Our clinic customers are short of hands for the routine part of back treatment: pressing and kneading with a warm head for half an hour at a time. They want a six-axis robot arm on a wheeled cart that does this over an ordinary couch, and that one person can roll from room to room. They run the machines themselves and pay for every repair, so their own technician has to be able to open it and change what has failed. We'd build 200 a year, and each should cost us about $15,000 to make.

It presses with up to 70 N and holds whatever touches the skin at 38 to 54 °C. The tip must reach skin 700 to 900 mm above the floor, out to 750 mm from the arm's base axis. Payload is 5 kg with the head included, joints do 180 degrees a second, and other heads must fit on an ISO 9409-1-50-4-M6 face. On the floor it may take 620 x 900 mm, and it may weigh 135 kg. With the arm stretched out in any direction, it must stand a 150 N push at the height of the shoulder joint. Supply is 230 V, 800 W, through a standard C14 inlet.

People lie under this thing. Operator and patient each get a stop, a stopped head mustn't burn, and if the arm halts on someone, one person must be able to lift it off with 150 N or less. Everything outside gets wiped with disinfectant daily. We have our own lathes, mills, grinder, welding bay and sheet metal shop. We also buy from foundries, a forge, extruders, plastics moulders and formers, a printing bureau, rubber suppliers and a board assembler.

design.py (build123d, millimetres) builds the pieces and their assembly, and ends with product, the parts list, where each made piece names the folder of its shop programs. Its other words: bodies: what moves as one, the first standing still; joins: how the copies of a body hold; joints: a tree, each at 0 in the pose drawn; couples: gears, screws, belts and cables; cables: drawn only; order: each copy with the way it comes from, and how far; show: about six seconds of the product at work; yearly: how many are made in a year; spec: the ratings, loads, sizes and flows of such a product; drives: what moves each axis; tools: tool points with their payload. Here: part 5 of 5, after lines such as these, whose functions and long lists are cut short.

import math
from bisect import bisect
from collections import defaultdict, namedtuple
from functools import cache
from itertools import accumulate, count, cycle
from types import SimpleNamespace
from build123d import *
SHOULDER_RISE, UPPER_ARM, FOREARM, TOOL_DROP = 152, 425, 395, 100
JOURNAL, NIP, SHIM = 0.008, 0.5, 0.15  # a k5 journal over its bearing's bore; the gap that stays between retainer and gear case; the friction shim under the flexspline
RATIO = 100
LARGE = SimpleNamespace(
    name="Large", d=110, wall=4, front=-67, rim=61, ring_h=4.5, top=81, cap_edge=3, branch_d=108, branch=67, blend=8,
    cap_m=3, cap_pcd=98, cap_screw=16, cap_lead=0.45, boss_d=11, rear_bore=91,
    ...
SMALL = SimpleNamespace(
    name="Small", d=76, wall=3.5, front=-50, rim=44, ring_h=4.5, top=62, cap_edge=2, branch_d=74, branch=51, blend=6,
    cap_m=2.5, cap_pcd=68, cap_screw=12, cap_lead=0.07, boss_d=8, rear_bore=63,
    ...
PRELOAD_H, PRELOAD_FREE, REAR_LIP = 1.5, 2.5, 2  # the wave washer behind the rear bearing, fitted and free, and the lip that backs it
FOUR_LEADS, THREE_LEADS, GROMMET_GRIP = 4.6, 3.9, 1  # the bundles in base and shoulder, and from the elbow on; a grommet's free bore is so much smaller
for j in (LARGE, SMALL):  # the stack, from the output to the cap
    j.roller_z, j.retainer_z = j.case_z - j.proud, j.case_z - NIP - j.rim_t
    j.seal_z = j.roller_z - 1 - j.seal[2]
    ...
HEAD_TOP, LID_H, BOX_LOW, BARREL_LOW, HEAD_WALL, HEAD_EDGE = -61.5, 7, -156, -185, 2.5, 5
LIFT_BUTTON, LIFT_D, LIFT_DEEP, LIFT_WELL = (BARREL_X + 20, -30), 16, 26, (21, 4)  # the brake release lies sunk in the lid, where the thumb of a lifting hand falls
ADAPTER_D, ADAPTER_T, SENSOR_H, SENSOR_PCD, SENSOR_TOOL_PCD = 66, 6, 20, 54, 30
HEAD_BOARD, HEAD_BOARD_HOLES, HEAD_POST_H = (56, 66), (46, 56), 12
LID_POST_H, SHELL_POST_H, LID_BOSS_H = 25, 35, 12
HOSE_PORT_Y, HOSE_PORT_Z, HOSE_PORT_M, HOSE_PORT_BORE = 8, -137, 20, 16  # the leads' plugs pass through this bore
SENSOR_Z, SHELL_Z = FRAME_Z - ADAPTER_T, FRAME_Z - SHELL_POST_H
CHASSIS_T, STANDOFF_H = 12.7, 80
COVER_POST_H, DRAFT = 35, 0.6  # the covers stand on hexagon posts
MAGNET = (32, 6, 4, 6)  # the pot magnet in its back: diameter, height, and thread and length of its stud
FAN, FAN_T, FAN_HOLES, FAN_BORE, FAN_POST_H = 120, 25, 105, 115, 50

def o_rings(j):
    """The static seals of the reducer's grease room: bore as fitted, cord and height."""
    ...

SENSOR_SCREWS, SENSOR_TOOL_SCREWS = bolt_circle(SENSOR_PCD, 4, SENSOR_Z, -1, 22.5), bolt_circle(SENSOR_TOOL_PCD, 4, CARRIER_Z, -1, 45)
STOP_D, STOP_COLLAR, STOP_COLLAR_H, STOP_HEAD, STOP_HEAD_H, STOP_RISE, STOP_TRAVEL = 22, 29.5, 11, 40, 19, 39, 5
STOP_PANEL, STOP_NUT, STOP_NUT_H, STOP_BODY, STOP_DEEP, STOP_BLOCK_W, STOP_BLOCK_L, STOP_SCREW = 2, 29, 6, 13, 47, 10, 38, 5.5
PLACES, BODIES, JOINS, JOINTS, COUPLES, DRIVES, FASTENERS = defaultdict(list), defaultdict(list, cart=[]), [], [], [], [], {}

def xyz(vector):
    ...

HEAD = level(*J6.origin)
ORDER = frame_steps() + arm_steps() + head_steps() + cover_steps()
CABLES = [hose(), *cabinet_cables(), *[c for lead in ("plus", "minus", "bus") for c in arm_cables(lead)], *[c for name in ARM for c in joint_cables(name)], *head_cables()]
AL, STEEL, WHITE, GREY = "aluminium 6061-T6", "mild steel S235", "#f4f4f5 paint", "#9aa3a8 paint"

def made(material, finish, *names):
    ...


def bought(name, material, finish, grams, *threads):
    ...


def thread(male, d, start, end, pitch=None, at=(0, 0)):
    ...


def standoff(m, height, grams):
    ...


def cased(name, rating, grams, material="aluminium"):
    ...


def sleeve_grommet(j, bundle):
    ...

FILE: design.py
def joint_pieces(j, roller, motor, bearing, preload, brake, grams):
    """The pieces of one size of joint; grams: of the reducer, output bearing, motor, brake, encoder and a rotor bearing, part by part."""
    gear = f"strain wave reducer, cup component set {j.gear_size}, {RATIO} to 1, large bore"
    roller = "crossed roller bearing RB series, {} x {} x {}, static load ".format(*j.roller) + roller
    motor = "frameless torque motor {} x {}, ".format(*j.motor) + f"bore {j.rotor_bore}, 48 V, {motor}, Hall sensors"
    brake, encoder = f"spring-applied disc brake 24 V, {brake}", f"dual magnetic absolute encoder kit {j.track_d} and {j.out_track_d}, 17 and 19 bit"
    units = [("circular spline", gear, "steel"), ("flexspline", gear, "steel"), ("wave generator", gear, "steel"), ("roller outer ring", roller, "steel"), ("roller inner ring", roller, "steel"),
             ("stator", motor, "steel"), ("windings", motor, "copper"), ("rotor", motor, "steel"), ("brake", brake, "steel"), ("brake disc", brake, "steel"),
             ("motor encoder ring", encoder, "steel"), ("output encoder ring", encoder, "steel"), ("encoder reader", encoder, "FR4")]
    pieces = {piece: bought(name, material, "black plastic" if material == "FR4" else material, g) for (piece, name, material), g in zip(units, grams)}
    pieces |= {f"bearing {ring} ring": bought("sealed ball bearing {}-2RS, {} x {} x {}".format(bearing, *j.bearing), "steel", "steel", g) for ring, g in zip(("inner", "outer"), grams[-2:])}
    washer = f"wave spring washer for bearing {bearing}, {j.preload[1]} x {j.preload[0]} x {j.preload[2]}, free height {PRELOAD_FREE}, {preload}"
    pieces |= {"wave washer": bought(washer, "spring steel", "bright steel", round(j.preload[1] ** 2 * j.preload[2] / 550, 1)) | {"flexible": True},
               "V-ring seal": bought("V-ring seal type A for a {} mm shaft, {} x {} fitted, NBR".format(j.tube[0], *j.v_ring), "rubber NBR", "black rubber", j.tube[0] / 20),
               "steady bush": bought("plain bush {} x {} x {}, self-lubricating polymer".format(j.tube[0], *j.steady), "PTFE", "grey plastic", j.steady[1] / 20),
               "grommet": sleeve_grommet(j, FOUR_LEADS if j is LARGE else THREE_LEADS)}
    pieces |= {name: bought(f"O-ring {round(bore)} x {cord}, NBR 70", "rubber NBR", "black rubber", round(bore * cord ** 2 / 320, 2)) for name, (bore, cord, _) in o_rings(j).items()}
    pieces |= {"shaft seal": bought("radial shaft seal {} x {} x {}, NBR".format(*j.seal), "rubber NBR", "black rubber", j.seal[1] / 10), "board post": standoff(j.post_m, j.post_h, j.post_h / 6),
               "lead sleeve": bought(f"silicone sleeving for a {j.lead_hole} mm hole", "silicone", "black rubber", 0.1),
               "friction shim": bought(f"diamond-coated friction shim {j.boss[0]} x {j.boss_bore} x {SHIM}", "steel", "nickel", round(j.boss[0] ** 2 / 1700, 1)),
               "liner": bought(f"PTFE sleeving {j.tube[1]} x 0.3", "PTFE", "white plastic", j.tube[1] / 5)}

    def own(*names):
        return [f"{j.name} {name}" for name in names]

    return ({f"{j.name} {piece}": entry for piece, entry in pieces.items()}
            | made(AL, "aluminium", *own("gear case", "front flange", "motor case")) | made("aluminium 7075-T6", "aluminium", *own("retainer", "output flange"))
            | made("alloy steel 42CrMo4", "steel", *own("hub", "output shaft", "rotor shaft")) | made("FR4", "green plastic", *own("drive board"))
            | made("ABS V0", "#f4f4f5 plastic", *own("cap")) | made("silicone", "#f0681e plastic", *own("cap ring")) | made("silicone", "#f4f4f5 plastic", *own("band")))


STOP = "emergency stop button 22 mm, 40 mm head, twist release, 2 NC"
CASTOR, MAINS_INLET = "twin wheel castor 75, stem M12, total lock brake, 70 kg", "IEC appliance inlet with switch and two fuses T10 A, C14, 10 A, screwed"
PATIENT_STOP = "hand-held emergency stop button, 32 mm head, twist release, 2 NC, M4 insert in its back, coiled cord 3 m"

PIECES = (
    made(STEEL, "dark grey paint", "Chassis", "Ballast plate", "Arm plate") | made("aluminium 6063-T6", "aluminium", "Post")
    | made("galvanised steel DX51D", "zinc steel", "Power tray", "Control tray", "Inlet bracket") | made("steel DC01", WHITE, "Right panel", "Left panel", "Rear panel")
    | made("ABS V0", "#3b3d44 paint", "Base cover") | made("ABS V0", GREY, "Lower front", "Console", "Deck", "Deck end") | made("PA12", GREY, "Handset pocket")
    | made("PA12", "#25282c paint", "Inlet bezel", "Grip") | made("ABS V0", "#f4f4f5 plastic", "Head shell") | made("PA12", WHITE, "Head lid", "Upper arm saddle", "Forearm saddle")
    | made("aluminium A356", WHITE, "Base housing", "Upper arm housing", "Wrist housing", "Elbow") | made("silicone", "#8b9398 plastic", "Collar")
    | made(AL, WHITE, "Foot", "Tube flange", "Upper arm tube", "Forearm tube", "Forearm flange") | made("aluminium 7075-T6", "aluminium", "Tool flange")
    | made(AL, "aluminium", "Tool adapter", "Head frame", "Carrier", "Head core", "Tip")
    | made("acetal (POM)", "white plastic", "Insulator")
    | made("FR4", "green plastic", "Head board") | made("ABS V0", "grey plastic", "Front rib") | made("PA12", "white plastic", "Peg block", "Deck block", "Corner block")
    | joint_pieces(LARGE, "20.9 kN", "1.25 N m, 10 A, wound for 3000 rpm", 6805, "130 N", "2 N m, 9 W, hub with two flats", (210, 84, 126, 157, 113, 161, 110, 113, 220, 30, 45, 15, 2, 9, 13))
    | joint_pieces(SMALL, "8.36 kN", "0.25 N m, 3.4 A, 5000 rpm", 6802, "50 N", "0.3 N m, 4 W, hub with two flats", (45, 18, 27, 71, 49, 40, 43, 33, 65, 9, 15, 4, 1, 3, 4))
    | cased("Arm supply", "enclosed power supply 48 V 600 W, 12.5 A, active PFC, 225 x 124 x 41", 980) | cased("Control supply", "enclosed power supply 24 V 150 W, 6.5 A, active PFC, 159 x 97 x 30", 480)
    | cased("Mains filter", "mains EMI filter module 250 V 10 A, choke coil and capacitors, screw terminals, medical", 180) | cased("Amplifier", "audio amplifier module 24 V 10 W", 90)
    | cased("Arm controller", "six-axis motion controller 24 V 20 W, fieldbus master, plug-in terminals", 1500) | cased("Computer", "fanless vision computer 24 V 30 W, with wireless link", 900)
    | cased("Safety relay", "safety relay 24 V, PL d, two channels with cross-short test, monitored reset, one instant and three delayed outputs, one delayed break contact", 380)
    | cased("Contactor", "DC contactor 48 V 25 A, coil 24 V, with mirror contact", 280) | cased("Arm connector", "plug-in terminal block 20 A, keyed", 60, "PA6")
    | cased("Release battery", "DC UPS module with NiMH battery 48 V 96 Wh, charger and fuses: passes 15 A, backs up 48 V 8 A and 24 V 4 A, standby output 24 V 1 A, mains-fail signal", 1600)
    | cased("Release relay", "safety relay 24 V for a two-channel hold-to-run button, simultaneity check, two contacts in series, plug-in terminals", 180)
    | cased("Inrush limiter", "inrush current limiter module 115 to 230 V 16 A, resistor with thermal fuse and bypass relay", 110)
    | cased("Mains connector", "plug-in terminal block 400 V 20 A, six ways, keyed, finger-safe", 70, "PA6") | cased("Tray connector", "plug-in terminal block 20 A, four ways, keyed", 50, "PA6")
    | cased("Stop connector", "plug-in terminal block 8 A, ten ways, keyed", 70, "PA6")
    | cased("Secondary fuse", "fuse holder with a fuse T5 A 250 V", 40, "PA6") | cased("Control fuse", "fuse holder with a fuse T2 A for 48 V DC", 25, "PA6")
    | cased("Shunt regulator", "shunt regulator module 48 V, clamps at 53 V, brake resistor 100 W, 600 W peak", 260) | cased("Earth bar", "earth terminal bar, twelve ways, brass", 160, "brass")
    | cased("Head driver", "driver module 24 V with two separately fed, current limited outputs, 2 A and 0.5 A, and an RS-485 repeater, plug-in terminals", 150)
    | {
        "Castor stem": bought(CASTOR, "steel", "zinc steel", 40, thread(True, 12, 0, 12)),
        "Castor fork": bought(CASTOR, "PA6", "#3b3d44 plastic", 110), "Castor wheels": bought(CASTOR, "PA6", "#e9e9ea plastic", 130),
        "Base standoff": standoff(6, STANDOFF_H, 44), "Head board post": standoff(3, HEAD_POST_H, 2), "Cover post": standoff(4, COVER_POST_H, 11), "Lid post": standoff(3, LID_POST_H, 5),
        "Shell post": standoff(3, SHELL_POST_H, 7),
        "Short sleeve": bought("steel spacer 6.4 x 9 x 2.5", "steel", "zinc steel", 0.6), "Long sleeve": bought("steel spacer 6.4 x 9 x 5.5", "steel", "zinc steel", 1.4),
        "Wide washer": bought("large or penny washer ISO7093 M6, 18 x 1.6, zinc steel", "steel", "zinc steel", 2.8),
        "Peg sleeve": bought("round spacer M4 x 5, bore 4.3, outside 8, nylon", "PA6", "white plastic", 0.2),
        "Hose clip": bought("nylon P-clip 22 mm, 12 wide, M5, black", "PA6", "black plastic", 2), "Feed clip": bought("nylon P-clip 4 mm, 10 wide, M4, black", "PA6", "black plastic", 0.7),
        "Earth lug": bought("earth lug M4, serrated ring terminal", "copper", "zinc steel", 2),
        "Slot nut": bought("T-slot nut for profile, slot 8, M5, drop-in with ball, steel", "steel", "zinc steel", 14, thread(False, 5, 1.2, -6.4)),
        "Transformer": bought("toroidal isolating transformer 1000 VA, 115 or 230 V to 230 V, with thermal cut-out, potted in a moulded case", "PBT-GF30", "black plastic", 8200),
        "Mains inlet": bought(MAINS_INLET, "PA6", "black plastic", 28), "Mains rocker": bought(MAINS_INLET, "PC", "black plastic", 1.5),
        "Fan": bought("axial fan 120 x 120 x 25, 24 V 4 W, 135 m3/h", "PBT-GF30", "black plastic", 170),
        "Loudspeaker": bought("loudspeaker 66 mm, 8 ohm 5 W", "steel", "blackened steel", 140),
        "Screen glass": bought("cover glass with touch sensor, 242 x 184 x 2, toughened, black", "glass", "#17191c plastic", 195),
        "Glass tape": bought("double-sided acrylic foam bonding tape, 0.5 thick, black, die-cut", "foam", "black rubber", 3),
        "Display": bought("display module 7 inch, 24 V 4 W", "glass", "black plastic", 170),
        "Push button": bought("panel push button 19 mm, momentary, flush, 5 A", "stainless steel", "stainless steel", 22, thread(True, 19, 0, -16, 1)),
        "Panel nut M19": bought("panel nut M19 x 1, 22 across flats", "brass", "nickel", 3, thread(False, 19, 0, 3, 1)),
        "Stop body": bought(STOP, "PA6", "black plastic", 14, thread(True, STOP_D, -STOP_BODY, -0.5, 1.5)), "Stop head": bought(STOP, "PA6", "red plastic", 14),
        "Stop nut": bought(STOP, "PA6", "grey plastic", 4, thread(False, STOP_D, -STOP_PANEL - STOP_NUT_H, -STOP_PANEL, 1.5)), "Stop contacts": bought(STOP, "PA6", "grey plastic", 28),
        "Patient stop case": bought(PATIENT_STOP, "PA6", "yellow plastic", 70, thread(False, MAGNET[2], MAGNET[1], MAGNET[1] + MAGNET[3] + 2)),
        "Patient stop head": bought(PATIENT_STOP, "PA6", "red plastic", 9),
        "Pot magnet": bought("ferrite pot magnet 32 mm, stud M4, 80 N", "steel", "zinc steel", 26, thread(True, MAGNET[2], MAGNET[1], MAGNET[1] + MAGNET[3])),
        "Patient stop plug": bought("angled plug M12, four poles, moulded on its cord", "TPU", "black plastic", 14, thread(True, 12, 4, -4, 1)),
        "Patient stop socket": bought("panel socket M12, four poles, M16 x 1.5, with leads", "brass", "nickel", 16, thread(True, 16, 0, -10, 1.5), thread(False, 12, 4, -5, 1)),
        "Socket nut": bought("lock nut M16 x 1.5, brass", "brass", "nickel", 3, thread(False, 16, 0, 3, 1.5)),
        "Lift button": bought("panel push button 16 mm, momentary, flush, 2 NO, IP67, with plug", "stainless steel", "stainless steel", 14, thread(True, LIFT_D, 0, -12, 1)),
        "Panel nut M16": bought("panel nut M16 x 1, 19 across flats", "brass", "nickel", 3, thread(False, LIFT_D, 0, 3, 1)),
        "Elbow grommet": sleeve_grommet(LARGE, THREE_LEADS),
        "Port grommet": bought("open grommet for a 38 mm hole, bore 32, EPDM", "rubber EPDM", "black rubber", 4), "Fan post": standoff(4, FAN_POST_H, 16),
        "Hose wiper": bought("membrane grommet for a 32 mm hole, for 22 mm hose, low-friction silicone", "silicone", "#9aa3a8 plastic", 3),
        **{name: bought("MS polymer hygiene sealant, dark grey", "rubber", "#555b60 plastic", 7) for name in ("Front seam seal", "Rear seam seal")},
        "Handset": bought("wireless handset, five keys, with its own cell", "ABS", "#1b1c1f plastic", 45),
        "Force sensor": bought("six-axis force sensor 66 x 20, 500 N, 20 N m, 24 V", "aluminium", "aluminium", 170,
                               *[thread(False, 4, SENSOR_Z - SENSOR_H, SENSOR_Z - SENSOR_H + 8, at=xyz(seat.origin)[:2]) for seat in SENSOR_TOOL_SCREWS]),
        "Camera": bought("depth camera 40 x 40 x 20, 5 V 2 W", "aluminium", "black plastic", 55),
        "Heater": bought("silicone ring heater 24 V 30 W, 58 x 32", "silicone", "red rubber", 5),
        "Thermal cut-out": bought("bimetal thermal cut-out 56 C, within 1.5 K, 10 A, stays open until its supply is cut", "phenolic laminate", "black plastic", 5),
        "Thermistor": bought("NTC thermistor 10k, surface probe", "copper", "black plastic", 0.5),
        "Hose elbow": bought("conduit elbow fitting M20 for 22 mm hose, with strain relief", "PA6", "#c9ccce plastic", 12, thread(True, HOSE_PORT_M, 0, -HEAD_WALL - 4, 1.5)),
        "Hose elbow nut": bought("lock nut M20 x 1.5, brass", "brass", "nickel", 5, thread(False, HOSE_PORT_M, 0, 3, 1.5)),
    }
    | {piece: {"bought": name} for piece, name in FASTENERS.items()}  # the screws of arm and head are class 12.9, and go into their metal threads with threadlocker
)
PIECES["Countersunk screw M4x8"]["finish"] = WHITE  # they show on the tubes


def pose(seconds, turn, lean, dip, tilt=0, spin=0):
    """A move with the head kept upright: lean tips the upper arm forward, and dip lowers the forearm."""
    return {"move": {"base": turn, "shoulder": lean, "elbow": dip - lean, "wrist 1": -dip, "wrist 2": tilt, "wrist 3": spin}, "seconds": seconds}


product = {
    "name": "Cart-mounted six-axis therapy robot",
    "yearly": 200,
    "pieces": PIECES,
    "bodies": dict(BODIES),
    "joins": JOINS,
    "joints": JOINTS,  # the ranges are the arm's own; near the cart, and with the hose on, the controller allows less
    "couples": COUPLES,
    "drives": DRIVES,
    "tools": [{"on": "Tool flange-1", "at": xyz(HEAD.offset(-TOOL_DROP).origin), "payload_kg": 5}],
    "order": ORDER,
    # Mains, 800 W rated and 890 W with both supplies at their limit (3.9 A at 230 V, 7.8 A at 115 V): inlet with switch and T10 A fuses, filter, inrush limiter,
    # 1000 VA isolating transformer with its thermal cut-out, a T5 A fuse in its secondary (3.7 A), both supplies. Every lead that leaves a tray has a plug, but for the earths.
    # The arm controller holds the arm supply's output to 510 W, which keeps the inlet within 800 W.
    # Earth: from the inlet to the earth bar, and from there a wire each to the filter, both supplies, both trays, the chassis, the arm plate and the three steel panels.
    # The minus poles of 48 V and 24 V are joined and earthed, and never switched; the bus cable has a ground core of its own.
    # Both rails pass through the battery module. When the mains fails it holds them up for 20 s and tells the controller, which cuts the heater, lifts the tip 100 mm and trips the safety relay.
    # 48 V, 12.5 A from the arm supply, for the motors alone: two contactors in series, the arm's connector, then red and black from drive board to drive board. A 5 A fuse lies ahead of each wrist.
    # A wrist's feed ends in a three-way plug, which doesn't go into the two-way outlet behind the fuse.
    # The shunt regulator behind the contactors burns what the motors give back. The bus's 120 ohm end resistor, a plug in the last board, isn't drawn
    # 48 V, 1 A, the control line: a 2 A fuse, two contacts of the safety relay in series, then two cores of the grey bus cable. It feeds the drives' logic, their gate drivers and the brakes,
    # so that without it no motor gives torque and every brake closes, whatever a sinking arm generates. Nothing else feeds it, and a drive that loses its motor supply closes its brake.
    # Each drive board feeds its motor (10 or 3.4 A, at the peak 17 or 5.5 A) and its 24 V brake (at half duty), and reads the Hall sensors and the encoder reader under it.
    # 24 V, 6.5 A from the control supply, in pairs: arm controller (start button), computer (display, camera), amplifier (loudspeaker), fan, safety relay, head driver.
    # The operator's stop, the stop in the patient's hand (or its pulled plug) and the arm controller's trip lines open the safety relay, each by two channels.
    # It cuts the heater's feed at once and tells the controller, which lifts the tip under force control and halts;
    # 0.5 s later it drops the control line and each contactor by an output of its own. Only the console's rear button resets it, through both contactors' mirror contacts.
    # 24 V, 1 A from the battery's standby output, the brake release: while both contacts of the button in the head's lid are held, and only once the safety relay has dropped, the release relay
    # feeds a pair of its own to the shoulder's board. That opens the shoulder's brake without firmware, and the drive shorts its windings, so that the head is lifted by hand with about 120 N.
    # Diodes keep it off the control line: the other five joints stay dead and braked. A contact that sticks locks the release relay out, and the controller starts no treatment.
    # The release's pair ends in a three-way plug with its middle way empty, which doesn't go into the brake's two-way socket.
    # 24 V from the head driver, through the hose: 0.5 A, never switched, for the force sensor and the head board, which holds the tip at 38 to 54 C by two thermistors; 2 A behind the safety relay for the heater.
    # Without firmware, a comparator with the third thermistor and a second transistor cuts the heater at 42 C, or at 55 C while the arm controller signals that the tip moves. The cut-out lies behind both.
    "cables": CABLES,
    "show": [pose(1.5, 80, 50, 0, spin=-90), pose(1.1, 80, 70, 21, spin=90), pose(1, 104, 68, 23, 8, 60), pose(1, 80, 74, 17, -8, 90), pose(0.7, 90, 50, 0), pose(1.3, 0, 0, 0)],
    "spec": {"grams": 121000, "volts": 230, "watts": 800, "hot": {"Heater-1": 60},
             "loads": [{"on": "Tip-1", "newtons": 70, "way": [0, 0, 1]}],
             "mates": [["Tool flange-1", "PCD 50"], ["Foot-1", "PCD 132"]]},
}
